We need a wheeled two-armed robot for mid-sized factories: it drives between machines, loads parts, carries bins and changes its own tools. We build special machines, and automation dealers will sell and service this one, about 100 a year. Their technicians have hand tools and a small hoist, so whatever wears must come off without special gear. Two fitters assemble each robot, and we can't take on large moulding or press tools.

Each arm has to hold 11.8 kg at full stretch with the load's centre 50 mm off the tool flange, or 9 kg at 90 mm. I want at least 650 mm from shoulder to flange, and parts put down within 1 mm. The tools we already have fit ISO 9409-1-31.5-4-M5. Machine tables and bins sit at all heights, so both shoulders must move up and down by at least 450 mm under full load. It must see its work and look around without turning the whole robot.

Keep it within 1,000 mm wide, 850 mm long and 1,900 mm high with the arms down, and under 200 kg empty, because it shares aisles and goods lifts with people. It should do 1 m/s between jobs and 0.5 m/s carrying a load, and cross 5 mm door sills. Floors are indoor, dry and mostly level, with some swarf. Our docks supply 48 V; it should charge there unaided and then work for three hours. People walk right up to it, so person detection has to reach PL d, there must be a stop button within reach at the front and the back, and no arm may fall when power goes. No cables on the outside, please: they get caught.

---

**What full stretch does to everything else**

I start with the arm held out level, because that case sizes the shoulder, the lift and the wheelbase. I choose a 455 mm upper arm and a forearm whose wrist pitch axis lies 270 mm ahead of the elbow and 99 mm below it. From shoulder pitch, the load's centre can then get 857 mm away. The payload gives 11.8 × 9.81 × 0.857 = 99 N·m. I estimate the upper arm at 4.7 kg and the forearm at 3.9 kg, centred near 300 and 600 mm, which brings the total to about 136 N·m. Both arms together put 272 N·m on the column.

I hang the arms under a shoulder beam, with the first axis vertical. A horizontal first axis, as in a human shoulder, would make two large joints hold the 136 N·m. A vertical one needs no torque to hold the arm on a level floor and only has to accelerate it.

**Five drives with one layout**

Within 1 mm at 857 mm leaves little room for play. A planetary gear with 10 arcminutes of backlash would already move the load 2.5 mm. So all twelve arm joints use hollow strain wave reducers with crossed roller bearings, frameless 48 V motors and absolute encoders on both motor and output. Cables run through the middle, except at J2, where they pass through the bearing on the fork's other side.

| Joint | Needed, N·m | Rated, N·m | Reducer's average limit, N·m |
|---|---|---|---|
| J2 shoulder pitch | 136 | 137 | 151 |
| J3 elbow | 52 | 58 | 75 |
| J4 forearm roll | 14 | 16 | 27 |
| J5 wrist pitch | 14 | 19 | 27 |

J1 uses J2's drive. J6 gives 5 N·m, so a full load may sit 43 mm off its axis.

A disc brake takes 14 mm of length. At J1, J2, J3 and J5 I use a solenoid pin that drops into a slipping star wheel and needs only 2.4 mm. The slim J4 and J6 have room along their axes, so they keep discs. Only stators and magnets are bonded; bearings, gears, brakes and encoders are pressed or screwed.

Housings and joint plates are machined from 6061, with each housing's drive seats bored in one set-up so that they share an axis. The upper arm is a 45 × 2 mm aluminium tube, bonded and cross-screwed. About 112 N·m just beyond its upper spigot gives 112,000 / 2,780 = 40 MPa, against a fatigue strength of about 95 MPa. The cross screws sit at the tube's sides, where bending stress is least.

**Getting 500 mm out of a short column**

Between the base's table and the beam there is 1,077 mm with the lift up. With two tubes and 500 mm of stroke, neither can be longer than 577 mm, so they overlap by 77 mm when raised. After the pads' distance from the tube ends, some 20 mm would resist the 272 N·m: over 13 kN on each pad. Three tubes with 250 mm per stage keep at least 188 mm of overlap and 133 mm between pad rows, so a pad takes about 2 kN, or 0.6 MPa on acetal. The widest tube is on top, so swarf falls past the joints.

The tubes are 6063 extrusions with screw ports in their corners. Two faces run on fixed pads and the opposite two on gibs, which set screws bring up as they wear.

One 400 W braked servo rides on the middle tube and turns two 4 mm lead ball screws in opposite senses, so both stages move together. The beam, arms and payloads come to about 78 kg and the middle tube to 9 kg. Counted at the first stage, their weight asks the drive for (2 × 78 + 9) × 9.81 = 1.6 kN. With both full loads stretched out, two pads in each stage press with 2 kN, and at a friction coefficient of 0.2 they add 0.2 × 4 × 2 = 1.6 kN. That makes 3.2 kN, against 3.5 kN rated.

**Staying upright and keeping grip**

Two driven wheels amidships let the robot turn on the spot, with swivel castors at the corners. If all six were rigid, a sill under the front castors would lift the drive wheels. On each side I therefore join the drive wheel and the castor behind it by a rocker that swings ±2.2°.

The rocker pins are the rear tipping line. With both loaded arms stretched back, 2 × 13.9 kg·m over 199 kg moves the centre of mass about 140 mm aft. I estimate that it ends 155 mm behind the axle. Pins 100 mm behind the axle would put two thirds of the rocker's load on the drive wheel, but the robot would fall over. I put them at 210 mm, which leaves 55 mm in hand. The price is grip: the drive wheels carry only about a fifth of the robot's weight. The 55 mm is thin, too: 199 × 9.81 × 0.055 = 107 N·m. About 34 of these come from the rockers with their wheels and motors, 21 kg some 165 mm ahead of the pins, which can't hold the front down. So a push of 73 / 1.1 = 66 N, 1.1 m above the pins, starts to tip the robot. A safety-rated joint limit must let only one loaded arm at a time stretch aft, and only at standstill; for this the safety controller must get the joint angles. They reach only the drivers and the computer, so a safe path to it has to be worked out.

The chassis is laser-cut 6.35 mm steel, welded in a jig, which keeps mass low down. A 19 mm aluminium deck closes it. Ten pillars carry a 12.7 mm table, and the column stands on that.

**People, power and cables**

Two PL d laser scanners hang in opposite corners of the waist and look out through a slit 200 mm above the floor. Between them they see all round. They, the two stop buttons and a pressure-sensitive edge on the column's collar act on a safety controller. It drops two contactors in series and the separate supply that holds the arm brakes open.

Two 48 V, 15 Ah packs store 1.44 kWh, and contacts in the rear panel meet the dock. Cables climb inside the column in a hanging loop. At J1, about 490 mm of cable, partly in a loose spiral, takes ±150°. That is 306° per metre, for a cable rated at 360°.

A depth camera sits in a head on two bought hollow servos, ±90° in pan and ±40° in tilt.

**Covers for a hundred robots**

Large shells are vacuum-formed ABS, most flat covers are laser-cut aluminium, folded where they turn a corner, and the head and collar are printed. Only the fork covers are injection moulded. Each robot needs four, in two mirrored shapes, and 400 a year justify small aluminium tools, with 1° of draft on the walls that need it.

**Building and servicing**

The chassis gets its rockers, wheels, electronics and packs, then deck, waist and table with the column foot. The cowl goes on in two halves, followed by the upper stages, beam, arms, covers and head. The arms go on from the shoulder outward, each lower arm as one pre-built unit, and their cables are threaded with the joint lids off. For service the cowl halves slide off to front and rear, and packs and electronics lift out through the table. Cable plugs at the joints are latched, and joint lids are screwed.

**Check against the brief**

- Payload: not shown yet. On rated torque J2 has only 1 N·m in hand, and the arm masses are estimates. Weigh the first arm, and confirm the reducer ratings with the supplier before ordering; if the arm is heavier, J2 needs a stronger motor. The 9 kg at 90 mm ask less: 9 × 9.81 × 0.891 = 79 N·m at J2, against 99.
- Reach: met, 767 mm with the flange facing along the arm. The flange is to the ISO pattern.
- Changing its own tools: missed for want of a lock. Two tools wait in rests on the column's collar, on bought magnetic plates that suit the flange; whether the magnets hold a full load has to be tried. A knock could still drop it on someone, so plates and flange need a mechanical lock that only the rest opens. Its latch, and its release in the rest, have to be worked out.
- Placing within 1 mm: to be tested, mainly for flex in the column.
- Shoulder travel: met, 500 mm. Lifting both full loads at full stretch is to be tested, because pad friction leaves the drive only about 0.3 kN in hand. The arms must be raised 60° before the lift sinks, or they meet the cowl.
- Looking around: met to the front and sides by the moving head; a camera and a lidar at the rear of the base cover the back.
- Size: met, about 880 mm wide, 765 mm long, and 1,686 mm high with the head tilted fully.
- Mass: met by estimate, 175 kg; to be weighed.
- Speed: met, 1.2 m/s, held to 0.6 m/s when reaching or carrying. With full loads stretched forward, the drive wheels carry less, so acceleration there is to be tested.
- 5 mm sills: missed from standstill. Square-edged, they need 350 to 400 N at a pair of castors, and the wheels grip with about 200 N. Crossing at speed is to be tested. Even 125 mm castors would need 260 to 300 N, so each robot must come with ramp strips, 100 mm long on either side of a sill, which aren't in the model yet. At 1 in 20, a pair of castors under 700 N needs 0.05 × 700 = 35 N, besides its rolling resistance. May they be laid on your customers' floors? The rockers follow a sill met squarely; on a twisted floor a front castor can lift. Whether the robot then rocks too much to place parts is to be tested; if so, the front castors need a pivoting cross-beam.
- 48 V and unaided charging: missed. The contacts and a switched charging branch are there, but no charger is on board, and the packs need up to about 58 V. A fixed 48 V wouldn't fill them, so a step-up charger must go in behind the contacts; its room and cooling have to be worked out. Three hours: to be tested; it allows a mean draw of 480 W.
- PL d: the scanners meet it; the whole stopping chain must be validated.
- Stop buttons at front and back: missed for reach. There is one at each end, but only 131 mm above the floor, so a person has to stoop for it. Both must move to the slanted outer ends of the beam's front and rear, between about 0.9 and 1.4 m up, where nobody has to reach between the arms or past a bin; their wires then need room in the column.
- Arms on power loss: they hold once the brakes are in. J2's has 3.2 N·m against 136 / 100 = 1.4 N·m, and the others have over 1.7 times their load. The lift's motor brake must hold about 0.5 N·m; its rating has to be confirmed. But a pin may wait up to 60° of motor turn for the next tooth. At J2 that is 0.6°, or 9 mm at the load. Do you allow that drop? If not, the pin-braked joints need disc brakes, and housings some 12 mm longer.
- Cables inside: met; every run lies under covers or in tubes, grooves and hollow shafts.
- Two fitters: met for lifting, by estimate. The heaviest unit that goes onto the chassis, the table with the column foot, is about 17 kg. The hours have to be tried on the first robot.
- Hand-tool service: met for wheels, packs, the lower slides of each lift stage and the setting of the gibs. The upper slides come out only with the next tube hoisted off. Missed on the lift's screws, whose bearings are pressed on, and inside the arm joints, where bearings and brake hubs are too and need a puller; a burnt-out stator means a new housing. Spare rotors come with their bearings and wave generators fitted, but brake hubs, encoder rings and the lift's screw bearings must still come off with hand tools; their fits have to be worked out.

One more weak spot: an upward jam at the lift's full 7.5 kN would bend a screw-bearing retainer, so the lift controller's current limit holds upward force to 3.5 kN.

The model that follows doesn't have the arm limit, the tool lock, the higher stop buttons, the charger or the easier fits in the joints and on the lift's screws. Please don't release it for building until the first four are in, and the ramp strips and the arms' drop are agreed. The fits can wait for the first series.

design.py (build123d, millimetres) builds the pieces and their assembly, and ends with product, the parts list, where each made piece names the folder of its shop programs. Its other words: bodies: what moves as one, the first standing still; joins: how the copies of a body hold; joints: a tree, each at 0 in the pose drawn; stops: copies that meet at the end of a range; couples: gears, screws, belts and cables; rolls: how it runs on the floor; cables: drawn only; order: each copy with the way it comes from, and how far; show: about six seconds of the product at work; along: threaded on before the wire is fixed; yearly: how many are made in a year; spec: the ratings, loads, sizes and flows of such a product; drives: what moves each axis; tools: tool points with their payload. Part 1 of 5:

FILE: design.py
"""A two-armed factory robot on a lift column and a differential-drive base."""

import math
from functools import cache
from types import SimpleNamespace as Sizes

from build123d import *


# ---------------------------------------------------------------- main sizes
BASE_W, BASE_L, BASE_R = 596, 760, 22
SKIRT_Z0, SKIRT_Z1 = 24, 170
DECK_TOP, TABLE_Z, TABLE_T = 188, 257, 12.7
TABLE_TOP = TABLE_Z + TABLE_T
STAGE = 250  # stroke of each of the two lift stages
BEAM_Z = 1337  # underside of the shoulder beam
J1_X, ARM_X = 259, 251  # the yaw axes, and the plane of the link tubes
J2_Z, UPPER_ARM = 1164, 455
J3_Z = J2_Z - UPPER_ARM
FOREARM_DROP = 99
FOREARM, HAND = 270, 68  # elbow to J5, and J5 to J6
FRAME_Z, FRAME_T = 1347, 12  # floor of the beam frame
TILT_Z = 1597
PAYLOAD, PAYLOAD_OUT = 11.8, 50  # kg on each arm, with its centre so far off the flange; 9 kg at 90 mm

# ---------------------------------------------------------------- standard sizes
PITCH = {1.6: 0.35, 2: 0.4, 2.5: 0.45, 3: 0.5, 4: 0.7, 5: 0.8, 6: 1, 8: 1.25}
CORE = {1.6: 1.25, 2: 1.6, 2.5: 2.05, 3: 2.5, 4: 3.3, 5: 4.2, 6: 5, 8: 6.8}
CLEAR = {1.6: 1.8, 2: 2.4, 2.5: 2.9, 3: 3.4, 4: 4.5, 5: 5.5, 6: 6.6, 8: 9}
CAP_HEAD = {1.6: 3, 2: 3.8, 2.5: 4.5, 3: 5.5, 4: 7, 5: 8.5, 6: 10, 8: 13}  # ISO 4762
COUNTERBORE = {1.6: 3.5, 2: 4.4, 2.5: 5.1, 3: 6.5, 4: 7.8, 5: 9.5, 6: 11, 8: 14.5}
SUNK_HEAD = 2.24  # ISO 10642: head over thread diameter
KEY = {1.6: 1.5, 2: 1.5, 2.5: 2, 3: 2.5, 4: 3, 5: 4, 6: 5, 8: 6}
LEAD_IN, PILOT_PLAY, GLUE_PLAY, PRESS, SLIP = 0.5, 0.03, 0.06, 0.02, 0.02
TUBE_PLAY = 0.25  # at a drawn tube that isn't machined; the adhesive fills it
CUT, KEEP = Mode.SUBTRACT, Mode.INTERSECT
XY, YZ, XZ = Plane.XY, Plane.YZ, Plane.XZ


# ---------------------------------------------------------------- sketches and features
def loop(corners):
    """A closed wire through corners (x, y) or (x, y, radius)."""
    points, runs = [Vector(c[0], c[1]) for c in corners], []
    for k, (p, corner) in enumerate(zip(points, corners)):
        radius = corner[2] if len(corner) > 2 else 0
        if not radius:
            runs.append((p,))
            continue
        a, b = (points[k - 1] - p).normalized(), (points[(k + 1) % len(points)] - p).normalized()
        half = math.acos(a.dot(b)) / 2
        reach = radius / math.tan(half)
        runs.append((p + a * reach, p + (a + b).normalized() * (radius / math.sin(half) - radius), p + b * reach))
    edges = []
    for run, following in zip(runs, runs[1:] + runs[:1]):
        if len(run) == 3:
            edges.append(Edge.make_three_point_arc(*run))
        if (following[0] - run[-1]).length > 1e-6:
            edges.append(Edge.make_line(run[-1], following[0]))
    return Wire(edges)


def outline(corners):
    return Face(loop(corners))


def both_sides(half):
    """Corners mirrored about x = 0."""
    return [*half, *((-c[0], *c[1:]) for c in reversed(half))]


def oblong(x0, x1, y0, y1, radius=0):
    return [(x0, y0, radius), (x1, y0, radius), (x1, y1, radius), (x0, y1, radius)]


def centred(width, height, radius=0, at=(0, 0)):
    return oblong(at[0] - width / 2, at[0] + width / 2, at[1] - height / 2, at[1] + height / 2, radius)


def inset(corners, by):
    """Anticlockwise corners with each side moved inward; by is one distance, or one for the side after each corner."""
    by, moved = by if isinstance(by, list) else [by] * len(corners), []
    for k, c in enumerate(corners):
        p, before, after = (Vector(*corners[i % len(corners)][:2]) for i in (k, k - 1, k + 1))
        a, b = (p - before).normalized(), (after - p).normalized()
        bend = a.cross(b).Z
        q = p + (b * by[k - 1] - a * by[k]) / bend
        radius = c[2] if len(c) > 2 else 0
        moved.append((q.X, q.Y, radius and max(radius - math.copysign(min(by[k - 1], by[k]), bend) * math.copysign(1, by[k]), 1)))
    return moved


def disc(d, at=(0, 0)):
    return Face(Wire.make_circle(d / 2, Plane((*at, 0))))


def teardrop(radius, half_width, length, corner=0):
    """Corners of a lug: round about the origin, tapering to a flat end at y = length."""
    lean = math.acos(radius / math.hypot(half_width, length)) - math.atan2(abs(length), half_width)
    tip = radius * math.tan((math.pi / 2 - lean) / 2)
    return both_sides([(tip, -math.copysign(radius, length), radius), (half_width, length, corner)])


def polar(radius, angle, at=(0, 0)):
    return at[0] + radius * math.cos(math.radians(angle)), at[1] + radius * math.sin(math.radians(angle))


def bolt_circle(pcd, count, start=None, at=(0, 0)):
    start = 180 / count if start is None else start
    return [polar(pcd / 2, start + k * 360 / count, at) for k in range(count)]


def four(x, y, at=(0, 0)):
    return [(at[0] + sx * x, at[1] + sy * y) for sx in (-1, 1) for sy in (-1, 1)]


def pad(sketch, start, end, plane=XY, mode=Mode.ADD):
    """Extrudes a face, or a list of corners, between two heights above a plane."""
    face = sketch if not isinstance(sketch, list) else outline(sketch)
    extrude(plane.offset(start) * face, amount=end - start, dir=plane.z_dir, mode=mode)


def pocket(sketch, start, end, plane=XY):
    pad(sketch, start, end, plane, CUT)


def spin(profile, plane=XY, mode=Mode.ADD):
    """Revolves corners (radius, height) about a plane's normal."""
    revolve(plane.location * (XZ * outline(profile)), Axis(plane.origin, plane.z_dir), mode=mode)


def ring(outer, inner, start, end, plane=XY, mode=Mode.ADD):
    spin(oblong(inner / 2, outer / 2, start, end), plane, mode)


def ruled(sections, plane=XY, curved=(0, 0)):
    """A solid through sections (height, corners): one flowing blend between the two that curved numbers, straight elsewhere."""
    wires, (first, last) = [plane.offset(h) * loop(corners) for h, corners in sections], curved
    faces = [Face(wires[0]), Face(wires[-1]), *(Shell.make_loft(wires[first:last + 1]).faces() if last else [])]
    for k in (k for k in range(len(wires) - 1) if not first <= k < last):
        for a, b in zip(wires[k].edges(), wires[k + 1].edges()):
            flat = a.geom_type == GeomType.LINE and (a % 0).cross(b % 0).length < 1e-9
            faces.append(Face(Wire.make_polygon([a @ 0, a @ 1, b @ 1, b @ 0])) if flat else Face.make_surface_from_curves(a, b))
    solid = Solid(Shell(faces))
    return solid.fix()


def seats(plane, height, spots, side=1):
    """Places on a face at that height, with z out of the metal: along the plane's normal, or against it for side -1."""
    return [plane.location * Pos(x, y, height) * Rot(0 if side > 0 else 180, 0, 0) for x, y in spots]


def drilled(places, *steps):
    """Holes of steps (diameter, depth), or (diameter, depth, diameter at that depth) for a cone."""
    profile, top = [(0, 0)], 0
    for d, depth, *cone in steps:
        for point in ((d / 2, -top), ((cone[0] if cone else d) / 2, -depth)):
            if point != profile[-1]:
                profile.append(point)
        top = depth
    drill = Solid.revolve(XZ * outline(profile + [(0, -top)]), 360, Axis.Z)
    add([drill.moved(p) for p in places], mode=CUT)


def tapped(places, m, depth, through=False):
    drilled(places, (m, depth), *([] if through else [(CORE[m], depth + 2 * PITCH[m])]))


def reamed(places, d, depth):
    """Blind; the drill runs on past the reamer."""
    drilled(places, (d, depth), (round(d - 0.2, 1), depth + 1.5))


def cleared(places, m, depth, counterbore=0):
    drilled(places, *([(COUNTERBORE[m], counterbore)] if counterbore else []), (CLEAR[m], depth))


def countersunk(places, m, depth, sink=0):
    drilled(places, (SUNK_HEAD * m + 2 * sink, (SUNK_HEAD * m - CLEAR[m]) / 2 + sink, CLEAR[m]), (CLEAR[m], depth))


def handed(part, side):
    """The piece as drawn for side 1, its mirror image for side -1."""
    return part if side > 0 else mirror(part, YZ)


def bore(d, start, end, plane=XY):
    """A seat with a lead-in at its mouth, which lies at start."""
    inward = math.copysign(LEAD_IN, end - start)
    spin([(0, start), (d / 2 + LEAD_IN, start), (d / 2, start + inward), (d / 2, end), (0, end)], plane, CUT)


def slot(a, b, width):
    """Corners of a round-ended slot between two centres."""
    along = (Vector(*b) - Vector(*a)).normalized() * (width / 2)
    across = Vector(-along.Y, along.X)
    return [(p.X, p.Y, width / 2) for p in (Vector(*a) - along - across, Vector(*b) + along - across, Vector(*b) + along + across, Vector(*a) - along + across)]


def flat(corners, *openings):
    """A blank: an outline less openings, each a list of corners or (diameter, centres)."""
    wires = [w for o in openings for w in ([loop(o)] if isinstance(o, list) else [disc(o[0], at).outer_wire() for at in o[1]])]
    return Face(loop(corners), wires)


def k_factor(radius, t):
    return 0.38 if radius <= t else 0.43 if radius <= 3 * t else 0.5


def allowance(angle, radius, t):
    return math.radians(abs(angle)) * (radius + k_factor(radius, t) * t)


def past_bend(bend, t):
    """How a bend moves the run of the blank that lies beyond it."""
    x, angle, radius = bend
    way, pivot = math.copysign(1, x), t + radius if angle > 0 else -radius
    return Pos(x, 0, pivot) * Rot(0, -way * angle, 0) * Pos(-x - way * allowance(angle, radius, t), 0, -pivot)


def fold(sheet):
    """Adds a blank of thickness t, bent across x; each bend is (x where it starts, angle, inner radius), and x = 0 stays flat."""
    t, far = sheet.t, 2000
    strip = lambda a, b: (sheet.blank & outline(oblong(min(a, b), max(a, b), -far, far))).faces()
    ways = {way: sorted((b for b in sheet.bends if b[0] * way > 0), key=lambda b: abs(b[0])) for way in (-1, 1)}
    ends = {way: [b[0] for b in bends] + [way * far] for way, bends in ways.items()}
    solids = [Solid.extrude(f, (0, 0, t)) for f in strip(ends[-1][0], ends[1][0])]
    for way, bends in ways.items():
        place = Location()
        for (x, angle, radius), end in zip(bends, ends[way][1:]):
            past = x + way * allowance(angle, radius, t)
            pivot, turn = (x, 0, t + radius if angle > 0 else -radius), -way * angle
            for box in (f.bounding_box() for f in strip(x, past)):
                section = YZ.offset(x) * outline(oblong(box.min.Y, box.max.Y, 0, t))
                solids.append(Solid.revolve(section, abs(angle), Axis(pivot, (0, turn, 0))).moved(place))
            place = place * past_bend((x, angle, radius), t)
            solids += [Solid.extrude(f, (0, 0, t)).moved(place) for f in strip(past, end)]
    add(solids)


# ================================================================ standard parts
def hexagon(across_flats):
    return bolt_circle(across_flats / math.cos(math.radians(30)), 6, 0)


def shank(m, length):
    return [(0, -length), (0.385 * m, -length), (m / 2, 0.12 * m - length)]


def make_cap_screw(m, length):
    head = CAP_HEAD[m] / 2
    with BuildPart() as screw:
        spin([*shank(m, length), (m / 2, 0), (head, 0), (head, 0.9 * m), (0.9 * head, m), (0, m)])
        pocket(hexagon(KEY[m]), 0.45 * m, m)
    return screw.part


def make_sunk_screw(m, length):
    head = SUNK_HEAD * m / 2
    with BuildPart() as screw:
        spin([*shank(m, length), (m / 2, m / 2 - head), (head, 0), (0, 0)])
        pocket(hexagon(0.62 * m), -0.44 * m, 0)
    return screw.part


def make_button_screw(m, length):
    head = 0.95 * m
    with BuildPart() as screw:
        spin([*shank(m, length), (m / 2, 0), (head, 0), (head, 0.08 * m), (0.9 * head, 0.22 * m), (0.4 * head, 0.55 * m), (0, 0.55 * m)])
        pocket(hexagon(0.62 * m), 0.22 * m, m)
    return screw.part


def make_set_screw(m, length):
    with BuildPart() as screw:
        spin([*shank(m, length), (m / 2, 0), (0, 0)])
        pocket(hexagon(m / 2), -0.39 * m, 0)
    return screw.part


def make_tapping_screw(d, length):
    head = 0.95 * d
    with BuildPart() as screw:
        spin([(0, -length), (0.1 * d, -length), (d / 2, 0.8 * d - length), (d / 2, 0), (head, 0), (head, 0.48 * d), (0.65 * head, 0.83 * d), (0, 0.83 * d)])
        for size in ((d, 0.2 * d), (0.2 * d, d)):
            pocket(centred(*size), 0.38 * d, d)
    return screw.part


def make_sleeve(outer, inner, length):
    """Spacers, washers and plain rings."""
    with BuildPart() as sleeve:
        ring(outer, inner, 0, length)
    return sleeve.part


def make_grommet(hole, wall):
    r = hole / 2
    with BuildPart() as grommet:
        spin([(r - 2, -1.5), (r + 2, -1.5), (r + 2, 0), (r, 0), (r, wall), (r + 2, wall), (r + 2, wall + 1.5), (r - 2, wall + 1.5)])
    return grommet.part


def make_cable_bush(hole, inner, length):
    """Rubber, drawn as it is before it is pressed in; its flange lies under z = 0."""
    with BuildPart() as bush:
        ring(hole + 0.3, inner, 0, length)
        ring(hole + 2.5, inner, -1.5, 0)
    return bush.part


INSERT_HOLE, INSERT_L, INSERT_FLANGE = 6.3, 3.4, (9.5, 1)
DOWEL_D, DOWEL_L = 6, 16  # ISO 2338
DOWEL_HOLE = DOWEL_L / 2 + 0.5


def make_insert():
    """Knurled and threaded M4; its flange lies under z = 0, on the side away from the screw."""
    with BuildPart() as insert:
        ring(INSERT_HOLE + 2 * PRESS, 4, 0, INSERT_L)
        ring(INSERT_FLANGE[0], 4, -INSERT_FLANGE[1], 0)
    return insert.part


def make_dowel(d=DOWEL_D, length=DOWEL_L):
    r, c = d / 2, d / 10
    with BuildPart() as dowel:
        spin([(0, 0), (r - c, 0), (r, c), (r, length - c), (r - c, length), (0, length)])
    return dowel.part


STANDOFF_STUD = 8


def make_standoff(length):
    """M4, male and female; its stud points to -z."""
    with BuildPart() as standoff:
        pad(hexagon(7), 0, length)
        spin([*shank(4, STANDOFF_STUD), (2, 0), (0, 0)])
        drilled(seats(XY, length, [(0, 0)]), (4, STANDOFF_STUD))
    return standoff.part


def keyed_nose(width, height, radius):
    """A plug's section: three round corners and a square one, which keys it."""
    *rounded, square = centred(width, height, radius)
    return [*rounded, square[:2]]


def race_d(bearing):
    return bearing.bore + 0.32 * (bearing.od - bearing.bore)


def ball_track(bearing, radius):
    """The balls are drawn as a rib on the inner ring"""
    middle, rib = bearing.width / 2, (bearing.od - bearing.bore) / 8
    return [(radius, middle - rib), (radius + rib, middle), (radius, middle + rib)]


def make_inner_race(bearing):
    r, land = bearing.bore / 2, race_d(bearing) / 2
    with BuildPart() as race:
        spin([(r, 0), (land, 0), *ball_track(bearing, land), (land, bearing.width), (r, bearing.width)])
    return race.part


def make_outer_race(bearing):
    r, land = bearing.od / 2, race_d(bearing) / 2 + 0.05
    with BuildPart() as race:
        spin([(r, 0), (land, 0), *ball_track(bearing, land), (land, bearing.width), (r, bearing.width)])
    return race.part


SHIM_T, ROTOR_FLOAT = 0.5, 0.03  # each shim is picked from a set in steps of 0.02, to the measured stack


def make_shim(bearing):
    """It bears on the outer ring alone."""
    return make_sleeve(bearing.od - 0.2, round(race_d(bearing) + 1, 1), SHIM_T)


def ball_bearing(code, bore, od, width, grams):
    """Tight on the shaft (k5), and free to slide in its seat (H7)."""
    return Sizes(code=code, bore=bore, od=od, width=width, grams=grams, seat=od + 0.012, journal=bore + (0.01 if bore > 10 else 0.008))


B6805, B6807, B6704 = ball_bearing("6805", 25, 37, 7, 22), ball_bearing("6807", 35, 47, 7, 30), ball_bearing("6704", 20, 27, 4, 6)
B6702, MR148, B3201 = ball_bearing("6702", 15, 21, 4, 3.5), ball_bearing("MR148", 8, 14, 4, 2.2), ball_bearing("3201", 12, 32, 15.9, 58)


# ================================================================ joint drives
# One layout in five sizes. z runs from the output face into the housing; the leads lie toward +y.
# Along z: crossed roller bearing, strain wave gear, frameless motor, bulkhead, brake, encoders, cable room.
# The reducers have the outside sizes of catalogue units, and each drive's rating lies under its reducer's limit for the average torque.
# The three wide sizes stop their rotor by a solenoid pin in a star wheel, which slips on its hub; the two slim ones have disc brakes.
# Only stator and magnets are bonded: all that wears comes off from the back, or draws out from the front.
REGISTER = 0.8  # depth to which a driven link sits over the output flange
COVER_T = 1.9
SHOULDER = 1  # of the bulkhead, behind the rear bearing
CODE_T, CODE_GAP, HEAD_T = 1.6, 0.4, 1.6
HUB_CLEAR = 0.4  # between the bulkhead and the brake's hub
STAR_ROOM, DISC_BRAKE_L, SOLENOID_W, SOLENOID_H = HUB_CLEAR + 2, 14, 10, 8
SOLENOID_AT, LEADS_AT, SOCKET_AT = 210, 90, 330  # degrees round the axis, between the brake's screws
JOINT_PLUG_IN, JOINT_PLUG_OUT = 3.5, 2


def joint_connector(pitch, poles):
    """A low wire-to-board connector with side entry and a latch at each end (Molex Pico-Lock); the sizes are its socket's."""
    ends, depth, height, amps = {1: (4.8, 5.2, 1.5, 2), 1.5: (5.25, 6.1, 2, 3), 2: (5.95, 7.6, 2, 6)}[pitch]
    return Sizes(name=f"Joint plug {poles}x{pitch}", pitch=pitch, poles=poles, width=(poles - 1) * pitch + ends, depth=depth, height=height, amps=amps)


PHASES_J3, PHASES, PHASES_J6 = joint_connector(2, 6), joint_connector(2, 4), joint_connector(1, 3)  # at J3 two poles share each phase
SIGNALS, SIGNALS_J6 = joint_connector(1.5, 6), joint_connector(1, 6)  # brake and encoder


def screw_ring(pcd, m, count, start=None):
    return Sizes(pcd=pcd, m=m, spots=bolt_circle(pcd, count, start))


def drive_size(**sizes):
    d = Sizes(**sizes)
    d.motor0 = d.length + 0.5
    d.motor1 = d.motor0 + d.stack
    d.wall0 = d.motor1 + 0.5
    d.tail0 = d.wall0 + d.bearing.width
    d.wall1 = d.tail0 + SHOULDER
    d.code0 = d.wall1 + (STAR_ROOM if d.pin_brake else DISC_BRAKE_L) + CODE_GAP
    d.tail1 = d.code0 - 0.3
    d.head0 = d.code0 + CODE_T + CODE_GAP
    d.head1 = d.head0 + HEAD_T
    d.hub = d.bearing.bore + 2
    d.nose_floor = d.race - d.bearing.width - SHIM_T - ROTOR_FLOAT
    d.dowel_at = polar(d.out.pcd / 2, d.dowel_angle)
    d.fix_z = d.length if d.seat > d.fix.pcd else d.front
    d.lead_y = d.brake_disc / 2 + 1 + d.lead / 2 + d.lead_gap
    d.seal_z = d.face - d.nose_h
    d.sockets = list(zip(d.plugs, (LEADS_AT if d.pin_brake else SOLENOID_AT, SOCKET_AT)))
    return d


S32 = drive_size(name="32", gear="size 32, cased, 112 x 41", limits=(151, 233), od=112, seat=112, nose=88, nose_h=3, face=10.5, race=26, length=41,
                 flange=78, cup=81, wave=9, front=36, end=98, room=100,
                 out=screw_ring(60, 6, 8), out_depth=12, dowel=(5, 12), dowel_angle=90, fix=screw_ring(102, 5, 8), fix_depth=14, fix_seat=0, fix_length=0,
                 bearing=B6805, flats=24, tube=(20, 17), shaft_bore=21, stator=(92, 56), stack=20, lead=7, lead_gap=6, plugs=(),
                 pin_brake=True, brake=screw_ring(70, 4, 3, 30), brake_od=82, brake_disc=60, brake_screw=20, gear_grams=2200, motor_grams=620, brake_grams=(29, 12, 6),
                 ratio=100, watts=500, motor_nm=1.8, amps=(10, 17), brake_nm=3.2, rated=137, peak=233, speed=120)
S25 = drive_size(name="25", gear="size 25, flat, 110 x 22", limits=(75, 117), od=110, seat=85, nose=85, nose_h=7.5, face=9, race=9.5, length=22,
                 flange=64, cup=62, wave=7, front=15, end=53, room=74,
                 out=screw_ring(54, 5, 6, 0), out_depth=9, dowel=(5, 12), dowel_angle=90, fix=screw_ring(102, 4, 6, 0), fix_depth=11.5, fix_seat=9, fix_length=16,
                 bearing=B6704, flats=19, tube=(15, 13), shaft_bore=16, stator=(70, 42), stack=12, lead=5, lead_gap=3, plugs=(PHASES_J3, SIGNALS),
                 pin_brake=True, brake=screw_ring(51, 2.5, 3, 30), brake_od=58, brake_disc=44, brake_screw=10, gear_grams=910, motor_grams=230, brake_grams=(15, 5.5, 4),
                 ratio=120, watts=200, motor_nm=0.65, amps=(4, 8), brake_nm=1.3, rated=58, peak=110, speed=120)
S17 = drive_size(name="17", gear="size 17, flat, 80 x 18.5", limits=(27, 37), od=80, seat=80, nose=66, nose_h=3.5, face=5, race=10, length=18.5,
                 flange=44, cup=44, wave=5, front=3, end=46, room=64,
                 out=screw_ring(33, 4, 6, 0), out_depth=8, dowel=(4, 10), dowel_angle=90, fix=screw_ring(74, 3, 6, 0), fix_depth=7.5, fix_seat=5, fix_length=20,
                 bearing=B6702, flats=14, tube=(11, 10), shaft_bore=12, stator=(58, 34), stack=8.5, lead=4, lead_gap=2, plugs=(PHASES, SIGNALS),
                 pin_brake=True, brake=screw_ring(42, 2, 3, 30), brake_od=48, brake_disc=36, brake_screw=10, gear_grams=420, motor_grams=110, brake_grams=(12, 3.5, 3),
                 ratio=120, watts=100, motor_nm=0.22, amps=(2, 4), brake_nm=0.3, rated=19, peak=37, speed=180)
S17C = drive_size(name="17C", gear="size 17, cased, 62 x 26.5", limits=(27, 37), od=62, seat=48, nose=0, nose_h=0, face=1.5, race=12, length=26.5,
                  flange=44, cup=44, wave=5, front=23, end=126, room=48,
                  out=screw_ring(22, 3, 6, 0), out_depth=6.5, dowel=(3, 10), dowel_angle=90, fix=screw_ring(56, 3, 6), fix_depth=9.5, fix_seat=1.5, fix_length=30,
                  bearing=B6702, flats=14, tube=(11, 10), shaft_bore=12, stator=(46, 27), stack=20, lead=3.5, lead_gap=1, plugs=(PHASES, SIGNALS),
                  pin_brake=False, brake=screw_ring(36, 2, 3, 30), brake_od=42, brake_disc=30, brake_screw=22, gear_grams=460, motor_grams=150, brake_grams=(80, 2.5, 12),
                  ratio=100, watts=100, motor_nm=0.22, amps=(2, 4), brake_nm=0.25, rated=16, peak=33, speed=180)
S11 = drive_size(name="11", gear="size 11, cased, 40 x 22", limits=(8.9, 11), od=40, seat=40, nose=0, nose_h=0, face=1.5, race=11, length=22,
                 flange=24, cup=27, wave=5, front=2, end=70, room=36,
                 out=screw_ring(14, 2.5, 6), out_depth=6, dowel=(2, 6), dowel_angle=0, fix=screw_ring(34, 2.5, 4), fix_depth=6, fix_seat=7, fix_length=20,
                 bearing=MR148, flats=7.4, tube=(5, 4), shaft_bore=6, stator=(29, 17), stack=14, lead=2.8, lead_gap=0, plugs=(PHASES_J6, SIGNALS_J6),
                 pin_brake=False, brake=screw_ring(24, 2, 3, 30), brake_od=29, brake_disc=19, brake_screw=22, gear_grams=120, motor_grams=42, brake_grams=(42, 1.4, 6),
                 ratio=100, watts=30, motor_nm=0.07, amps=(0.8, 1.7), brake_nm=0.1, rated=5, peak=11, speed=180)
DRIVES = (S32, S25, S17, S17C, S11)
SEAL_W, SEAL_H, ROLLER = 1.5, 1.5, 1.2


def roller_track(d, radius):
    middle = (d.seal_z + SEAL_H + d.race) / 2
    return [(radius, middle - ROLLER), (radius + ROLLER, middle), (radius, middle + ROLLER)]


def dowel_in(d):
    return round(0.6 * d.dowel[1] * 2) / 2


def make_output_ring(d):
    """Inner ring of the crossed roller bearing, which is the gear's output flange."""
    b = d.bearing
    with BuildPart() as output:
        spin([(0, 0), (d.flange / 2 - 0.3, 0), (d.flange / 2, 0.3), *roller_track(d, d.flange / 2), (d.flange / 2, d.race), (0, d.race)])
        bore(b.seat, d.race, d.nose_floor)
        bore(d.tube[0], d.nose_floor, 0)
        drilled(seats(XY, 0, d.out.spots, -1), (d.out.m, d.out_depth))
        drilled(seats(XY, 0, [d.dowel_at], -1), (d.dowel[0] - PRESS, dowel_in(d)))
    return output.part


def make_outer_ring(d):
    """Outer ring of the crossed roller bearing; where it is all nose, the circular spline carries the flange."""
    inner, mouth, back = d.flange / 2 + 0.05, d.flange / 2 + SEAL_W, d.race - 0.5
    flange = [(d.od / 2, back), (d.od / 2, d.face)] if d.face < back else []
    nose = [(d.nose / 2, d.face), (d.nose / 2, d.seal_z)] if d.nose else []
    with BuildPart() as outer:
        spin([(mouth, d.seal_z), (mouth, d.seal_z + SEAL_H), (inner, d.seal_z + SEAL_H), *roller_track(d, inner), (inner, back), *flange, *nose])
        if flange:
            cleared(seats(XY, d.face, d.fix.spots, -1), d.fix.m, d.length, max(d.fix_seat - d.face, 0))
    return outer.part


def make_lip_seal(d):
    with BuildPart() as seal:
        spin([(d.flange / 2 + SEAL_W, d.seal_z), (d.flange / 2 + SEAL_W, d.seal_z + SEAL_H), (d.flange / 2 + 0.5, d.seal_z + SEAL_H),
              (d.flange / 2 - 0.2, d.seal_z + SEAL_H / 2), (d.flange / 2 + 0.5, d.seal_z)])
    return seal.part


def make_circular_spline(d):
    teeth = d.length - d.wave - 0.5
    with BuildPart() as spline:
        ring(d.od, d.cup + 0.2, d.race - 0.5, d.length)
        ring(max(d.cup + 2, d.flange + 1), 0, d.race - 0.5, teeth, mode=CUT)
        if d.seat < d.od:
            ring(d.od, d.seat, d.front, d.length, mode=CUT)
        cleared(seats(XY, d.face, d.fix.spots, -1), d.fix.m, d.length)
    return spline.part


def make_flexspline(d):
    with BuildPart() as cup:
        ring(d.cup, d.bearing.od + 2, d.race, d.length - 0.5)
        ring(d.cup - 1, 0, d.race + 1, d.length, mode=CUT)
    return cup.part


def make_wave_generator(d):
    with BuildPart() as generator:
        ring(d.cup - 1.2, d.hub, d.length - d.wave - 0.5, d.length - 0.5)
    return generator.part


def turned_rotor_shaft(d):
    nose, c = d.race - d.bearing.width, 0.3
    journal, hub, collar, inner = d.bearing.journal / 2, d.hub / 2, d.hub / 2 + 1.5, d.shaft_bore / 2
    with BuildPart() as shaft:
        spin([(inner, nose), (journal - c, nose), (journal, nose + c), (journal, d.race), (hub - c, d.race), (hub + PRESS / 2, d.race + c + PRESS / 2),
              (hub + PRESS / 2, d.length - 0.5), (collar, d.length - 0.5), (collar, d.motor0), (hub, d.motor0), (hub, d.wall0 - c), (hub - c, d.wall0),
              (journal, d.wall0), (journal, d.tail1 - c), (journal - c, d.tail1), (inner, d.tail1)])
    return shaft.part


def make_rotor_shaft(d):
    """Two flats on its tail drive the brake's hub."""
    with BuildPart() as shaft:
        add(turned_rotor_shaft(d))
        for side in (-1, 1):
            pocket(centred(d.hub, 4, 0, (0, side * (d.flats / 2 + 2))), d.tail0, d.tail1)
    return shaft.part


def make_stator(d):
    od, inner = d.stator
    with BuildPart() as stator:
        ring(od, inner, d.motor0, d.motor1)
        for start in (d.motor0, d.motor1 - 1.5):  # the end windings stand back from the bore
            ring(inner + 2, 0, start, start + 1.5, mode=CUT)
    return stator.part


def make_magnet_ring(d):
    with BuildPart() as magnets:
        ring(d.stator[1] - 1, d.hub + GLUE_PLAY, d.motor0, d.motor1 - 1)
    return magnets.part


def lead_flat(d):
    return oblong(-d.od, d.od, d.lead_y - d.lead / 2 - 0.2, d.od)


def solenoid_plan(d, play=0):
    """Along x, before it is turned to its place."""
    return oblong(d.brake_disc / 2 + 2.5 - play, d.room / 2 - 1 + play, -SOLENOID_W / 2 - play, SOLENOID_W / 2 + play)


def make_brake(d):
    """The fixed half, with three posts for the read head. A pin brake is drawn released."""
    solenoid = Plane(Rot(0, 0, SOLENOID_AT))
    with BuildPart() as brake:
        if d.pin_brake:
            ring(d.brake_od, d.brake_disc + 1, d.wall1, d.wall1 + 1)
            pad(solenoid_plan(d), d.wall1, d.wall1 + SOLENOID_H, solenoid)
            pad(disc(2.5, (0, d.wall1 + 1.6)), d.brake_disc / 2 + 0.4, d.brake_disc / 2 + 3, Plane(solenoid.location * YZ.location))
        else:
            ring(d.brake_od, d.bearing.bore + 7, d.wall1, d.wall1 + DISC_BRAKE_L)
            ring(d.brake_disc + 0.6, 0, d.wall1 + 1, d.wall1 + 2.2, mode=CUT)
        for spot in d.brake.spots:
            pad(disc(2 * d.brake.m, spot), d.wall1, d.head0)
        pocket(lead_flat(d), d.wall1, d.head0)
        cleared(seats(XY, d.head0, d.brake.spots), d.brake.m, d.head0 - d.wall1)
    return brake.part


def hub_section(d, play=0):
    """Round under a star wheel, square under a floating disc."""
    size = d.bearing.bore + 2.4 + play
    return disc(size) if d.pin_brake else outline(centred(size, size, size / 3))


def make_brake_hub(d):
    """Pressed on the shaft's flats up to the bearing; its rim carries the motor's code ring."""
    r, foot = d.bearing.bore / 2, d.wall1 + HUB_CLEAR
    with BuildPart() as hub:
        ring(race_d(d.bearing), 0, d.tail0, foot)
        pad(hub_section(d), foot, d.tail1)
        spin([(0, d.tail1 - 0.6), (r + 3.2, d.tail1 - 0.6), (r + 3.2, d.code0), (r + 2.5, d.code0), (r + 2.5, d.code0 + CODE_T), (r + 1.8, d.code0 + CODE_T), (r + 1.8, d.tail1), (0, d.tail1)])
        if d.pin_brake:
            ring(2 * r + 6.4, 0, foot, foot + 0.5)
        pocket(disc(2 * r - PRESS) & outline(centred(d.hub, d.flats + 0.04)), d.tail0, d.tail1)
    return hub.part


def make_brake_disc(d):
    """A star wheel between the hub's friction flanges, or a friction disc that floats on the hub's square."""
    z = d.wall1 + (HUB_CLEAR + 0.5 if d.pin_brake else 1.1)
    with BuildPart() as wheel:
        ring(d.brake_disc - 8 * d.pin_brake, 0, z, z + 1)
        for angle in range(0, 180, 60) if d.pin_brake else ():
            pad(centred(d.brake_disc - 0.4, 4), z, z + 1, Plane(Rot(0, 0, angle)))
        pocket(hub_section(d, 0.1), z, z + 1)
    return wheel.part


def make_motor_code_ring(d):
    with BuildPart() as code:
        ring(d.bearing.bore + 9.4, d.bearing.bore + 5 - PRESS, d.code0, d.code0 + CODE_T)
    return code.part


def make_output_code_ring(d):
    with BuildPart() as code:
        ring(d.bearing.bore + 3, d.tube[0], d.code0, d.code0 + CODE_T)
    return code.part


def joint_socket(d, connector, angle):
    """The mouth of a socket on the read head, with x along its width and z away from the axis."""
    return Rot(0, 0, angle) * YZ.offset(d.tube[0] / 2 + 3 + connector.depth).location * Pos(0, d.head1 + connector.height / 2)


def joint_nose(connector):
    return keyed_nose(connector.width - 2.4, connector.height - 0.6, 0.3)


def make_read_head(d):
    """Reads both code rings. From J3 on it also gathers the leads of stator and brake: one socket for the phases, one for the rest."""
    with BuildPart() as head:
        ring(d.brake_od, d.tube[0] + 2.4, d.head0, d.head1)
        pocket(lead_flat(d), d.head0, d.head1)
        if d.pin_brake:
            pocket(solenoid_plan(d, 0.5), d.head0, d.head1, Plane(Rot(0, 0, SOLENOID_AT)))
        for connector, angle in d.sockets:
            mouth = Plane(joint_socket(d, connector, angle))
            pad(centred(connector.width, connector.height), -connector.depth, 0, mouth)
            pocket(joint_nose(connector), -JOINT_PLUG_IN, 0, mouth)
        cleared(seats(XY, d.head1, d.brake.spots), d.brake.m, HEAD_T)
    return head.part


def make_joint_plug(connector):
    with BuildPart() as plug:
        pad(joint_nose(connector), -JOINT_PLUG_IN, 0)
        pad(centred(connector.width - 0.8, connector.height - 0.2), 0, JOINT_PLUG_OUT)
    return plug.part


def make_tube_bush(d):
    """Carries the cable tube's free end, and covers its turning edge with a round lip that stands still."""
    r, mouth, top = d.tube[0] / 2, d.tube[1] / 2 - 0.1, d.head1 + 1.2
    with BuildPart() as bush:
        spin([(r + 0.04, d.head0), (r + 1.2, d.head0), (r + 1.2, d.head1), (r + 2.4, d.head1), (r + 2.4, top, 0.5), (mouth, top, 0.8), (mouth, d.head1 + 0.2), (r + 0.04, d.head1 + 0.2)])
    return bush.part


def make_cable_tube(d):
    with BuildPart() as tube:
        ring(d.tube[0] + PRESS, d.tube[1], 0, d.head1)
    return tube.part


def drive_room(d):
    """Cuts the seats of a drive into its housing."""
    bore(d.seat + PILOT_PLAY, d.front, d.length)
    ring(d.stator[0] + GLUE_PLAY, 0, d.length, d.motor1, mode=CUT)
    ring(d.stator[0] - 2, 0, d.motor1, d.wall0, mode=CUT)
    bore(d.bearing.seat, d.wall0, d.tail0)
    ring(d.bearing.od - 2, 0, d.tail0, d.wall1, mode=CUT)
    ring(d.room, 0, d.wall1, d.end, mode=CUT)
    tapped(seats(XY, d.fix_z, d.fix.spots, -1), d.fix.m, d.fix_depth)
    tapped(seats(XY, d.wall1, d.brake.spots), d.brake.m, d.wall1 - d.motor1, through=True)
    drilled(seats(XY, d.wall1, [(0, d.lead_y)]), (d.lead, d.wall1 - d.motor1))


def register(d, through=0):
    """Cuts the pilot by which a driven link sits on an output flange, and the hole of the dowel that clocks it."""
    ring(d.flange + PILOT_PLAY, 0, 0, REGISTER, mode=CUT)
    if through:
        drilled(seats(XY, 0, [d.dowel_at]), (d.dowel[0] + SLIP, through))
    else:
        reamed(seats(XY, 0, [d.dowel_at]), d.dowel[0] + SLIP, d.dowel[1] - dowel_in(d) + 1)


# ---------------------------------------------------------------- housing and board of J1 and J2
HOUSING_D, CAP_T = 118, 3
CAP_SCREWS = bolt_circle(109, 4)
BOARD_D, BOARD_HOLE, BOARD_FLAT, BOARD_T, BOARD_GAP = 96, 20, 38, 1.6, 6
DRIVER_PORTS = {"supply": (-12, 24), "motor": (14, 24), "onward": (-24, 0), "bus in": (-37, -11.5), "bus on": (-32.5, -19.5), "encoders": (0.5, 30), "brake": (-24.5, 32)}
INLET_D, INLET_X, INLET_Z = 12, DRIVER_PORTS["supply"][0], 76.5
PLUG_BAY = [(-23, 30), (23, 30), (23, 51, 6.5), (0, 57, 50), (-23, 51, 6.5)]  # in the wall, for the supply and motor plugs


def make_drive_housing():
    with BuildPart() as housing:
        ring(HOUSING_D, 0, S32.front, S32.end)
        drive_room(S32)
        pocket(PLUG_BAY, S32.wall1, S32.end)
        tapped(seats(XY, S32.end, CAP_SCREWS), 3, 6.5)
        drilled(seats(XZ, -HOUSING_D / 2, [(INLET_X, INLET_Z)], -1), (INLET_D, 16))
    return housing.part


def make_drive_cap():
    r, pilot = HOUSING_D / 2, S32.room / 2 - 0.05
    with BuildPart() as cap:
        spin([(0, 1), (pilot - 2, 1), (pilot - 2, -1.5), (pilot - 0.3, -1.5), (pilot, -1.2), (pilot, 0), (r, 0), (r, CAP_T - 0.5), (r - 0.5, CAP_T), (0, CAP_T)])
        countersunk(seats(XY, CAP_T, CAP_SCREWS), 3, CAP_T)
    return cap.part


def make_driver_board():
    with BuildPart() as board:
        ring(BOARD_D, BOARD_HOLE, 0, BOARD_T)
        pocket(oblong(-BOARD_D, BOARD_D, BOARD_FLAT, BOARD_D), 0, BOARD_T)
        drilled(seats(XY, BOARD_T, S32.brake.spots), (4.3, BOARD_T))
    return board.part


# ================================================================ shoulder
# Fork pieces: x fore and aft, y up from J2, z outboard from J1.
MOUNT_D, MOUNT_TOP, MOUNT_T, MOUNT_SKIRT = 204, BEAM_Z - 2, 12, 36
MOUNT_BORE = 42  # lets the trunk swing out into its spiral
J1_Z = FRAME_Z + FRAME_T - S32.face
SLOT, CHEEK_T = 38, 9.53  # half width of the fork's slot
J2_OUT = SLOT + CHEEK_T - S32.face
YOKE_HALF, YOKE_Y0, YOKE_Y1, YOKE_LEG = 60, 69, MOUNT_TOP - MOUNT_T - J2_Z, 20
YOKE_POST = YOKE_HALF - YOKE_LEG / 2
YOKE_BOLTS, MOUNT_DOWELS = four(YOKE_POST, 13), [(-YOKE_POST, 0), (YOKE_POST, 0)]
CHEEK_BOLTS, CHEEK_DOWELS = ([(x, y) for x in (-YOKE_POST, YOKE_POST) for y in heights] for heights in ((84, 122), (98,)))
FORK_TOP, FORK_HALF, FORK_WALL, OUTER_R, INNER_R = 134.5, 91.5, 2.5, 67, 57
LINTEL_Y, COVER_SCREW_Y, COVER_SCREW_Z, COVER_SEAT = 96, 107.5, (-25, 25), 4
WINDOW_AT, WINDOW_D = (0, 104), 32
ARM_TRUNK = 7.5  # robot cable for 360 degrees of twist a metre: two cores of 1.5 mm2, four of 0.34 and the CAN pair
SPIRAL_R, SPIRAL_PITCH, SPIRAL_TURNS = 25, 15, 2  # its slack for J1, which lies in the yoke
TRUNK_CLAMP_SINK = 10
STACK_BOARDS, STACK_GAP, STACK_CAP_D, STACK_CAP_T = 4, 13, 102, 6
STACK_H = STACK_BOARDS * (STACK_GAP + BOARD_T) + STACK_GAP
FORK_PARTING, FORK_DRAFT, CHEEK_TOP = 0.15, 1, FORK_TOP + 4
OUTER_CHEEK = teardrop(OUTER_R, FORK_HALF, CHEEK_TOP)
FORK_LEAN = math.atan2(FORK_HALF - OUTER_CHEEK[0][0], CHEEK_TOP + OUTER_R)
KNEE = (FORK_HALF - (CHEEK_TOP - 60) * math.tan(FORK_LEAN), 60, 150)
INNER_CHEEK = both_sides([teardrop(INNER_R, *KNEE[:2])[0], KNEE, (FORK_HALF, CHEEK_TOP)])
FORK_FRONT = [(-80, 136), (-80, -121), (-5, -121, 250), (FORK_TOP, -91), (FORK_TOP, 107.5), (21, 136, 200)]  # (y, z), seen from ahead
FORK_FACE = Plane((FORK_HALF, CHEEK_TOP, 0), x_dir=(0, 0, -1), z_dir=(math.cos(FORK_LEAN), -math.sin(FORK_LEAN), 0))
SCREW_COVER_T = 0.91
SCREW_COVER = both_sides([(SLOT + 0.5, -42.5, 1), (SLOT + 0.5, -54), (54, -54, 1), (54, -24, 1)])


def make_arm_mount():
    top, r = MOUNT_TOP - J1_Z, MOUNT_D / 2
    under, hem, boss = top - MOUNT_T, top - MOUNT_SKIRT, S32.flange / 2 + 3
    with BuildPart() as mount:
        spin([(MOUNT_BORE / 2, under), (r - 3, under), (r - 3, hem), (r - 1, hem), (r, hem + 1), (r, top - 1), (r - 1, top), (boss, top), (boss, REGISTER), (MOUNT_BORE / 2, REGISTER)])
        register(S32)
        cleared(seats(XY, under, S32.out.spots, -1), 6, -under)
        drilled(seats(XY, top, MOUNT_DOWELS), (DOWEL_D + SLIP, MOUNT_T))
        tapped(seats(XY, under, YOKE_BOLTS, -1), 6, MOUNT_T, through=True)
    return mount.part


def yoke_bolt_seats(y):
    return seats(XZ, -y, YOKE_BOLTS)


def yoke_dowel_seats():
    """On the yoke's top and on both its sides."""
    return seats(XZ, -YOKE_Y1, MOUNT_DOWELS, -1) + [p for side in (-1, 1) for p in seats(XY, side * SLOT, CHEEK_DOWELS, side)]


def cover_screw_seats(x, side):
    return seats(YZ, side * x, [(COVER_SCREW_Y, z) for z in COVER_SCREW_Z], side)


def trunk_clamp_seat(x):
    return seats(YZ, x, [(WINDOW_AT[1], 0)])


def make_trunk_clamp():
    """z = 0 lies against the yoke's leg, and the cable runs along y."""
    reach = YOKE_HALF - YOKE_LEG - SPIRAL_R
    with BuildPart() as clamp:
        pad(oblong(-6.5, 6.5, -reach - 6.5, 0, 2), -4, 4, XZ)
        pocket(disc(ARM_TRUNK, (0, -reach)), -4, 4, XZ)
        drilled(seats(XY, 0, [(0, 0)]), (4, 8))
    return clamp.part


def make_yoke():
    inner = YOKE_HALF - YOKE_LEG
    with BuildPart() as yoke:
        pad(both_sides([(YOKE_HALF, YOKE_Y0), (YOKE_HALF, YOKE_Y1), (inner, YOKE_Y1), (inner, YOKE_Y0 + 14, 12)]), -SLOT, SLOT)
        cleared(yoke_bolt_seats(YOKE_Y0), 6, YOKE_Y1 - YOKE_Y0, 40)
        reamed(yoke_dowel_seats(), DOWEL_D - PRESS, DOWEL_HOLE)
        for side in (-1, 1):
            tapped(seats(XY, side * SLOT, CHEEK_BOLTS, side), 6, 12.5)
            tapped(cover_screw_seats(YOKE_HALF, side), 4, 9.5)
        cleared(trunk_clamp_seat(YOKE_HALF), 4, YOKE_LEG, TRUNK_CLAMP_SINK)
    return yoke.part


def cheek_plate(cheek):
    pad(inset(cheek, [FORK_WALL + 0.5 + (5.5 if c[1] == CHEEK_TOP and c[0] > 0 else 0) for c in cheek]), 0, CHEEK_T)
    drilled(seats(XY, CHEEK_T, [WINDOW_AT]), (WINDOW_D, CHEEK_T))
    cleared(seats(XY, CHEEK_T, CHEEK_BOLTS), 6, CHEEK_T)
    drilled(seats(XY, CHEEK_T, CHEEK_DOWELS), (DOWEL_D + SLIP, CHEEK_T))


def make_outer_cheek():
    with BuildPart() as cheek:
        cheek_plate(OUTER_CHEEK)
        bore(S32.nose + PILOT_PLAY, CHEEK_T, 0)
        cleared(seats(XY, 0, S32.fix.spots, -1), 5, CHEEK_T, 5.2)
    return cheek.part


def make_inner_cheek():
    with BuildPart() as cheek:
        cheek_plate(INNER_CHEEK)
        bore(B6807.seat, 0, B6807.width + 1.2)  # the bearing floats: J2's output ring alone locates the arm
        ring(B6807.od - 4, 0, 0, CHEEK_T, mode=CUT)
        tapped(seats(XY, CHEEK_T, S32.brake.spots), 4, CHEEK_T, through=True)
    return cheek.part


def make_stack_cap():
    r = STACK_CAP_D / 2
    with BuildPart() as cap:
        spin([(0, 0), (r - 2, 0), (r - 2, -14), (r, -14), (r, STACK_CAP_T - 1), (r - 1, STACK_CAP_T), (0, STACK_CAP_T)])
        cleared(seats(XY, STACK_CAP_T, S32.brake.spots), 4, STACK_CAP_T, 4.2)
    return cap.part


def drawn(corners, start, end, mode=Mode.ADD):
    """Extrudes corners (y, z) along x with the mould's draft: they close in toward end."""
    extrude(YZ.offset(start) * outline(corners), amount=end - start, taper=FORK_DRAFT, mode=mode)


def fork_body(wall):
    """The solid half fork, less a wall all round."""
    with BuildPart() as fork:
        pad(inset(OUTER_CHEEK, wall), 0, 140)
        pad(inset(INNER_CHEEK, wall), -140, 0)
        drawn(inset(FORK_FRONT, wall), 0, 100, KEEP)
        flanks = fork.faces().filter_by(lambda f: abs(f.normal_at().Z) > 0.9 and abs(f.center().Z) > 80)
        fillet([e for e in flanks.edges() if e.center().X > 20 and e.center().Y < FORK_TOP - wall - 2], 6 - wall)
    return fork.part


def fork_hollows():
    """What is sunk into the cover from outside: the seat of the screw cover, and the screws' wells."""
    with BuildPart() as hollows:
        seat = FORK_FACE.offset(-SCREW_COVER_T) * outline(inset(SCREW_COVER, -0.6))
        extrude(seat, amount=5, dir=(1, 0, 0))
        for place in cover_screw_seats(YOKE_HALF + COVER_SEAT, 1):
            spin([(0, 0), (COUNTERBORE[4] / 2, 0), (COUNTERBORE[4] / 2 + 0.5, 30), (0, 30)], Plane(place))
    return hollows.part


@cache
def fork_cover():
    """One half of the shell round both cheeks; the halves meet in the plane of J1 and J2."""
    lean = 100 * math.tan(math.radians(FORK_DRAFT))
    with BuildPart() as room:
        add(fork_body(FORK_WALL))
        lintel = [(YOKE_HALF + 0.3, LINTEL_Y - 5), (100, LINTEL_Y - 5), (100, LINTEL_Y + FORK_WALL), (YOKE_HALF + 0.3, LINTEL_Y + FORK_WALL - 0.5)]
        pocket(lintel, 1.5 - SLOT, SLOT - 1.5)
        for place in cover_screw_seats(YOKE_HALF, 1):
            spin([(0, 0), (6, 0), (6.6, 35), (0, 35)], Plane(place), CUT)
    with BuildPart() as cover:
        add(fork_body(0))
        add([room.part, fork_hollows()], mode=CUT)
        pocket(oblong(-1, FORK_PARTING, -100, 150), -150, 150)
        drawn(oblong(-100, LINTEL_Y + lean, -SLOT - lean, SLOT + lean), 0, 100, CUT)
        drawn(oblong(LINTEL_Y + 20, 150, -SLOT - lean, SLOT + lean), 0, YOKE_HALF + 0.3, CUT)
        pocket(disc(HOUSING_D + 3, (-1, 0)), 100, 150)
        pocket(disc(STACK_CAP_D + 3, (-1, 0)), -150, -90)
        cleared(cover_screw_seats(YOKE_HALF + COVER_SEAT, 1), 4, COVER_SEAT)
    return cover.part


def make_fork_cover(side):
    return handed(fork_cover(), side)


def make_screw_cover():
    """Self-adhesive; it is peeled off to reach the fork cover's screws."""
    with BuildPart() as cover:
        pad(SCREW_COVER, 0, SCREW_COVER_T)
    return cover.part


# ================================================================ upper arm
# In the frame of J2: y up, z outboard from the output face.
TUBE_D, TUBE_WALL, SPIGOT_L, SPIGOT_BORE, CROSS_SCREW = 45, 2, 35, 24, 12
SPIGOT_D = TUBE_D - 2 * TUBE_WALL - TUBE_PLAY
TUBE_Z = ARM_X - J1_X - J2_OUT
BRACKET_R, BRACKET_FOOT, BRACKET_BACK, BRACKET_PLATE, BRACKET_WELL = 64, 85, -3, -25, -15
BRACKET_SIDE = [(BRACKET_R + 1, REGISTER), (BRACKET_R + 1, BRACKET_PLATE), (30, BRACKET_PLATE, 8), (-52, -70), (-BRACKET_FOOT, -70), (-BRACKET_FOOT, -17), (-67, REGISTER)]
DRUM_D, DRUM_END = 98, -SLOT - J2_OUT + 2
DRUM_SCREWS, DRUM_FLANGE, DRUM_FLUTE = bolt_circle(89, 4), 12, 15  # the screws' heads show in flutes along the drum


def spigot(d, inner, y0, y1, z, screw, turn=0):
    """A tube seat along y, with two cross screws near its root at y0: along z, or turned about the seat."""
    way = math.copysign(1, y1 - y0)
    axis, r, length = Plane((0, y0, z), z_dir=(0, way, 0)), d / 2, abs(y1 - y0)
    spin([(0, 0), (r, 0), (r, length - 1), (r - 1, length), (0, length)], axis)
    tapped([Pos(0, y0 + way * CROSS_SCREW, z) * Rot(0, turn + half, 0) * Pos(0, 0, d / 2) for half in (0, 180)], screw, d / 2 - inner / 4, through=True)


def cross_seats(radius, z, count=2):
    return [Rot(0, 0, k * 360 / count) * place for k in range(count) for place in seats(YZ, radius, [(0, z)])]


def tube_seats(d, length, far_count=2):
    return cross_seats(d / 2, CROSS_SCREW) + cross_seats(d / 2, length - CROSS_SCREW, far_count)


def make_arm_bracket():
    with BuildPart() as bracket:
        pad(teardrop(BRACKET_R, 32, -BRACKET_FOOT), -70, BRACKET_BACK)
        pad(BRACKET_SIDE, -BRACKET_R - 1, BRACKET_R + 1, YZ, KEEP)
        ring(S32.flange + 6, 0, BRACKET_BACK, REGISTER)
        register(S32, -BRACKET_WELL)
        spigot(SPIGOT_D, SPIGOT_BORE, -BRACKET_FOOT, -BRACKET_FOOT - SPIGOT_L, TUBE_Z, 4)
        ring(DRUM_D + 0.1, 0, -71, BRACKET_PLATE, mode=CUT)
        ring(74, 0, BRACKET_PLATE, BRACKET_WELL, mode=CUT)
        ring(20, 0, BRACKET_WELL, 0, mode=CUT)
        pocket(disc(SPIGOT_BORE, (0, TUBE_Z)), 40, BRACKET_FOOT + SPIGOT_L, XZ)
        cleared(seats(XY, BRACKET_WELL, S32.out.spots, -1), 6, -BRACKET_WELL)
        tapped(seats(XY, BRACKET_PLATE, DRUM_SCREWS, -1), 4, 9)
    return bracket.part


def make_trunnion():
    """The black drum that carries the upper arm in the inner cheek, and brings the cables out on the axis."""
    r, journal, seat = DRUM_D / 2, B6807.journal / 2, DRUM_END - 2
    tip = seat - B6807.width
    with BuildPart() as drum:
        spin([(r - 14, BRACKET_PLATE), (r - 0.5, BRACKET_PLATE), (r, BRACKET_PLATE - 0.5), (r, DRUM_END + 1), (r - 1, DRUM_END), (journal + 1.5, DRUM_END), (journal + 1.5, seat),
              (journal, seat), (journal, tip + 0.5), (journal - 0.5, tip), (12.5, tip), (12.5, DRUM_END + 4), (r - 14, DRUM_END + 4)])
        drilled(seats(XY, DRUM_END, DRUM_SCREWS, -1), (DRUM_FLUTE, BRACKET_PLATE - DRUM_FLANGE - DRUM_END), (CLEAR[4], BRACKET_PLATE - DRUM_END))
        pocket(disc(SPIGOT_BORE, (0, TUBE_Z)), 30, r + 1, XZ)
    return drum.part


# ================================================================ elbow and forearm
# In the frame of J3: y up, z outboard from the output face; the right forearm points along -x.
J3_X = 235
FORE_Z = ARM_X - J3_X
ELBOW_R, ELBOW_TOP, ELBOW_BAR, PLATE_BACK = S25.od / 2, 64, 44, -10

ELBOW = teardrop(ELBOW_R, 34, ELBOW_TOP, 4)
ELBOW_SCREWS = [(-35, -35), (35, -35), (-25, 55), (25, 55)]
ELBOW_WAY, ELBOW_WAY_D = 54, 15  # height and bore of the cable way
UPPER_TUBE = UPPER_ARM - BRACKET_FOOT - ELBOW_TOP
J4_Y = 110  # J4's output face ahead of the elbow; the payload tilts its bearing with 35 of the 64 N m that it bears
LUG_TOP, LUG_HALF, LUG_FOOT, LUG_SCREW_Y = 42, FORE_Z - REGISTER, 26.5, 34.5
FOREARM_GROOVE, FOREARM_GROOVE_W, FOREARM_WAY_D = 6.5, 14, 11  # the cable groove in the plate, and the hole on into the roll housing
GROOVE_COVER_T, GROOVE_LEDGE, GROOVE_COVER_PLAY = 0.76, 3.5, 0.2  # the covers lie sunk in the plates, and keep the cables off the reducers' fixed rings
LUG_SCREWS, LUG_DOWELS, LUG_WAY = (70, 84), (58, 95), J4_Y  # along the roll housing
ROLL_SECTION = teardrop(S17C.od / 2, LUG_HALF, LUG_TOP)
ROLL_STEP = oblong(LUG_HALF, S17C.od, LUG_FOOT, LUG_TOP)  # in which the forearm plate lies
ROLL_SCREWS = [(-19.5, -19.5), (19.5, -19.5), (-10.5, 35), (10.5, 35)]
FORE_TUBE_D, PLUG_L, PLUG_COLLAR, PLUG_RING = 36, 24, 6, 6
CROSS_DOWEL, CROSS_DOWEL_Z = (3, 10), 5  # clocks the forearm tube on its plug


def make_upper_tube():
    with BuildPart() as tube:
        ring(TUBE_D, TUBE_D - 2 * TUBE_WALL, 0, UPPER_TUBE)
        cleared(tube_seats(TUBE_D, UPPER_TUBE), 4, 4)
    return tube.part


def make_elbow_housing():
    with BuildPart() as housing:
        pad(ELBOW, PLATE_BACK, S25.end)
        pocket(oblong(-60, 60, -60, ELBOW_BAR), PLATE_BACK, S25.front)
        ring(S25.od + 1, 0, PLATE_BACK, S25.front, mode=CUT)
        spigot(SPIGOT_D, SPIGOT_BORE, ELBOW_TOP, ELBOW_TOP + SPIGOT_L, FORE_Z, 4)
        drive_room(S25)
        pocket(disc(SPIGOT_BORE, (0, FORE_Z)), -ELBOW_TOP - SPIGOT_L, -ELBOW_R - 2, XZ)
        drilled(seats(XY, S25.end, [(0, ELBOW_WAY)]), (ELBOW_WAY_D, S25.end - FORE_Z))
        pocket(slot((0, 30), (0, ELBOW_WAY - 2), 20), S25.wall1, S25.end)
        tapped(seats(XY, S25.end, ELBOW_SCREWS), 2, 5)
    return housing.part


def lid(corners, screws):
    with BuildPart() as cover:
        pad(corners, 0, COVER_T)
        countersunk(seats(XY, COVER_T, screws), 2, COVER_T)
    return cover.part


def make_elbow_lid():
    return lid(ELBOW, ELBOW_SCREWS)


def lug_spots(along):
    return [(z - J4_Y, LUG_SCREW_Y - FOREARM_DROP) for z in along]


def cover_seat(ways, width):
    """The recess over a cable groove of that width, which runs along ways."""
    with BuildSketch() as seat:
        add([outline(slot(*ends, width + 2 * GROOVE_LEDGE)) for ends in zip(ways, ways[1:])])
    return seat.face()


def make_groove_cover(d, ways, width):
    """It fills the recess from the output flange on; for the left arm it is turned over."""
    with BuildPart() as cover:
        pad(cover_seat(ways, width - 2 * GROOVE_COVER_PLAY), 0, GROOVE_COVER_T)
        ring(d.flange + 2 * GROOVE_COVER_PLAY, 0, 0, GROOVE_COVER_T, mode=CUT)
    return cover.part


FOREARM_COVERED = [(0, -S25.flange / 2 + 4), (0, LUG_TOP - FOREARM_DROP + FOREARM_GROOVE_W / 2 + 2)]


def make_forearm_plate(side):
    r, foot = ELBOW_BAR - 2.5, LUG_FOOT + 0.3 - FOREARM_DROP
    front, rear = LUG_DOWELS[0] - J4_Y - 9, S17C.end - J4_Y
    with BuildPart() as plate:
        pad([(front, foot, 3), (rear, foot, 5), (r + 22, r, r), (-r + 6, r, r), (front, foot + 22, 10)], PLATE_BACK, REGISTER)
        register(S25, -PLATE_BACK)
        pocket(cover_seat(FOREARM_COVERED, FOREARM_GROOVE_W), 0, REGISTER)
        pocket(slot((0, 0), (0, LUG_SCREW_Y + 1.5 - FOREARM_DROP), FOREARM_GROOVE_W), -FOREARM_GROOVE, REGISTER)
        cleared(seats(XY, PLATE_BACK, S25.out.spots, -1), 5, -PLATE_BACK, 5.2)
        cleared(seats(XY, PLATE_BACK, lug_spots(LUG_SCREWS), -1), 6, REGISTER - PLATE_BACK, 6.2)
        drilled(seats(XY, REGISTER, lug_spots(LUG_DOWELS)), (DOWEL_D + SLIP, REGISTER - PLATE_BACK))
    return handed(plate.part, side)


def lug_seats(along, side=1):
    return seats(YZ, side * LUG_HALF, [(LUG_SCREW_Y, z) for z in along], side)


def make_roll_housing(side):
    """In the frame of J4; the right arm's plate lies against +x."""
    with BuildPart() as housing:
        pad(ROLL_SECTION, S17C.front, S17C.end)
        pocket(ROLL_STEP, S17C.front, S17C.end)
        drive_room(S17C)
        pocket(slot((0, 10), (0, LUG_SCREW_Y - 1), 13), LUG_WAY - 7, S17C.end)
        drilled(lug_seats([LUG_WAY]), (FOREARM_WAY_D, LUG_HALF))
        tapped(lug_seats(LUG_SCREWS), 6, 13)
        reamed(lug_seats(LUG_DOWELS), DOWEL_D - PRESS, DOWEL_HOLE)
        tapped(seats(XY, S17C.end, ROLL_SCREWS), 2, 5)
    return handed(housing.part, side)


def make_roll_lid():
    """For the left arm it is turned over."""
    with BuildPart() as cover:
        pad(flat(ROLL_SECTION, (CLEAR[2], ROLL_SCREWS)), 0, COVER_T)
        pocket(ROLL_STEP, 0, COVER_T)
    return cover.part


def make_forearm_plug():
    """The tube is only screwed on here, so that it comes off to bare J4's output screws."""
    r, collar, tip = (FORE_TUBE_D - GLUE_PLAY) / 2 - TUBE_WALL, S17C.flange / 2 + 2, -PLUG_COLLAR - PLUG_L
    with BuildPart() as plug:
        spin([(6, tip), (r - 1, tip), (r, tip + 1), (r, -PLUG_COLLAR), (collar - 3, -PLUG_COLLAR), (collar, 3 - PLUG_COLLAR), (collar, REGISTER), (6, REGISTER)])
        register(S17C)
        cleared(seats(XY, tip, S17C.out.spots, -1), 3, -tip)
        tapped([Rot(0, 0, 90) * p for p in cross_seats(r, -PLUG_COLLAR - CROSS_SCREW, PLUG_RING)], 3, r - 4, through=True)
        drilled(seats(XZ, r, [(0, -PLUG_COLLAR - CROSS_DOWEL_Z)]), (CROSS_DOWEL[0] - PRESS, r - 4))
    return plug.part


# ================================================================ wrist and end block
# In the frame of J5: y back along the forearm, z outboard from the output face; on the right arm x points down.
BLOCK_W, BLOCK_R, BLOCK_BACK = 44, 42, 24.5
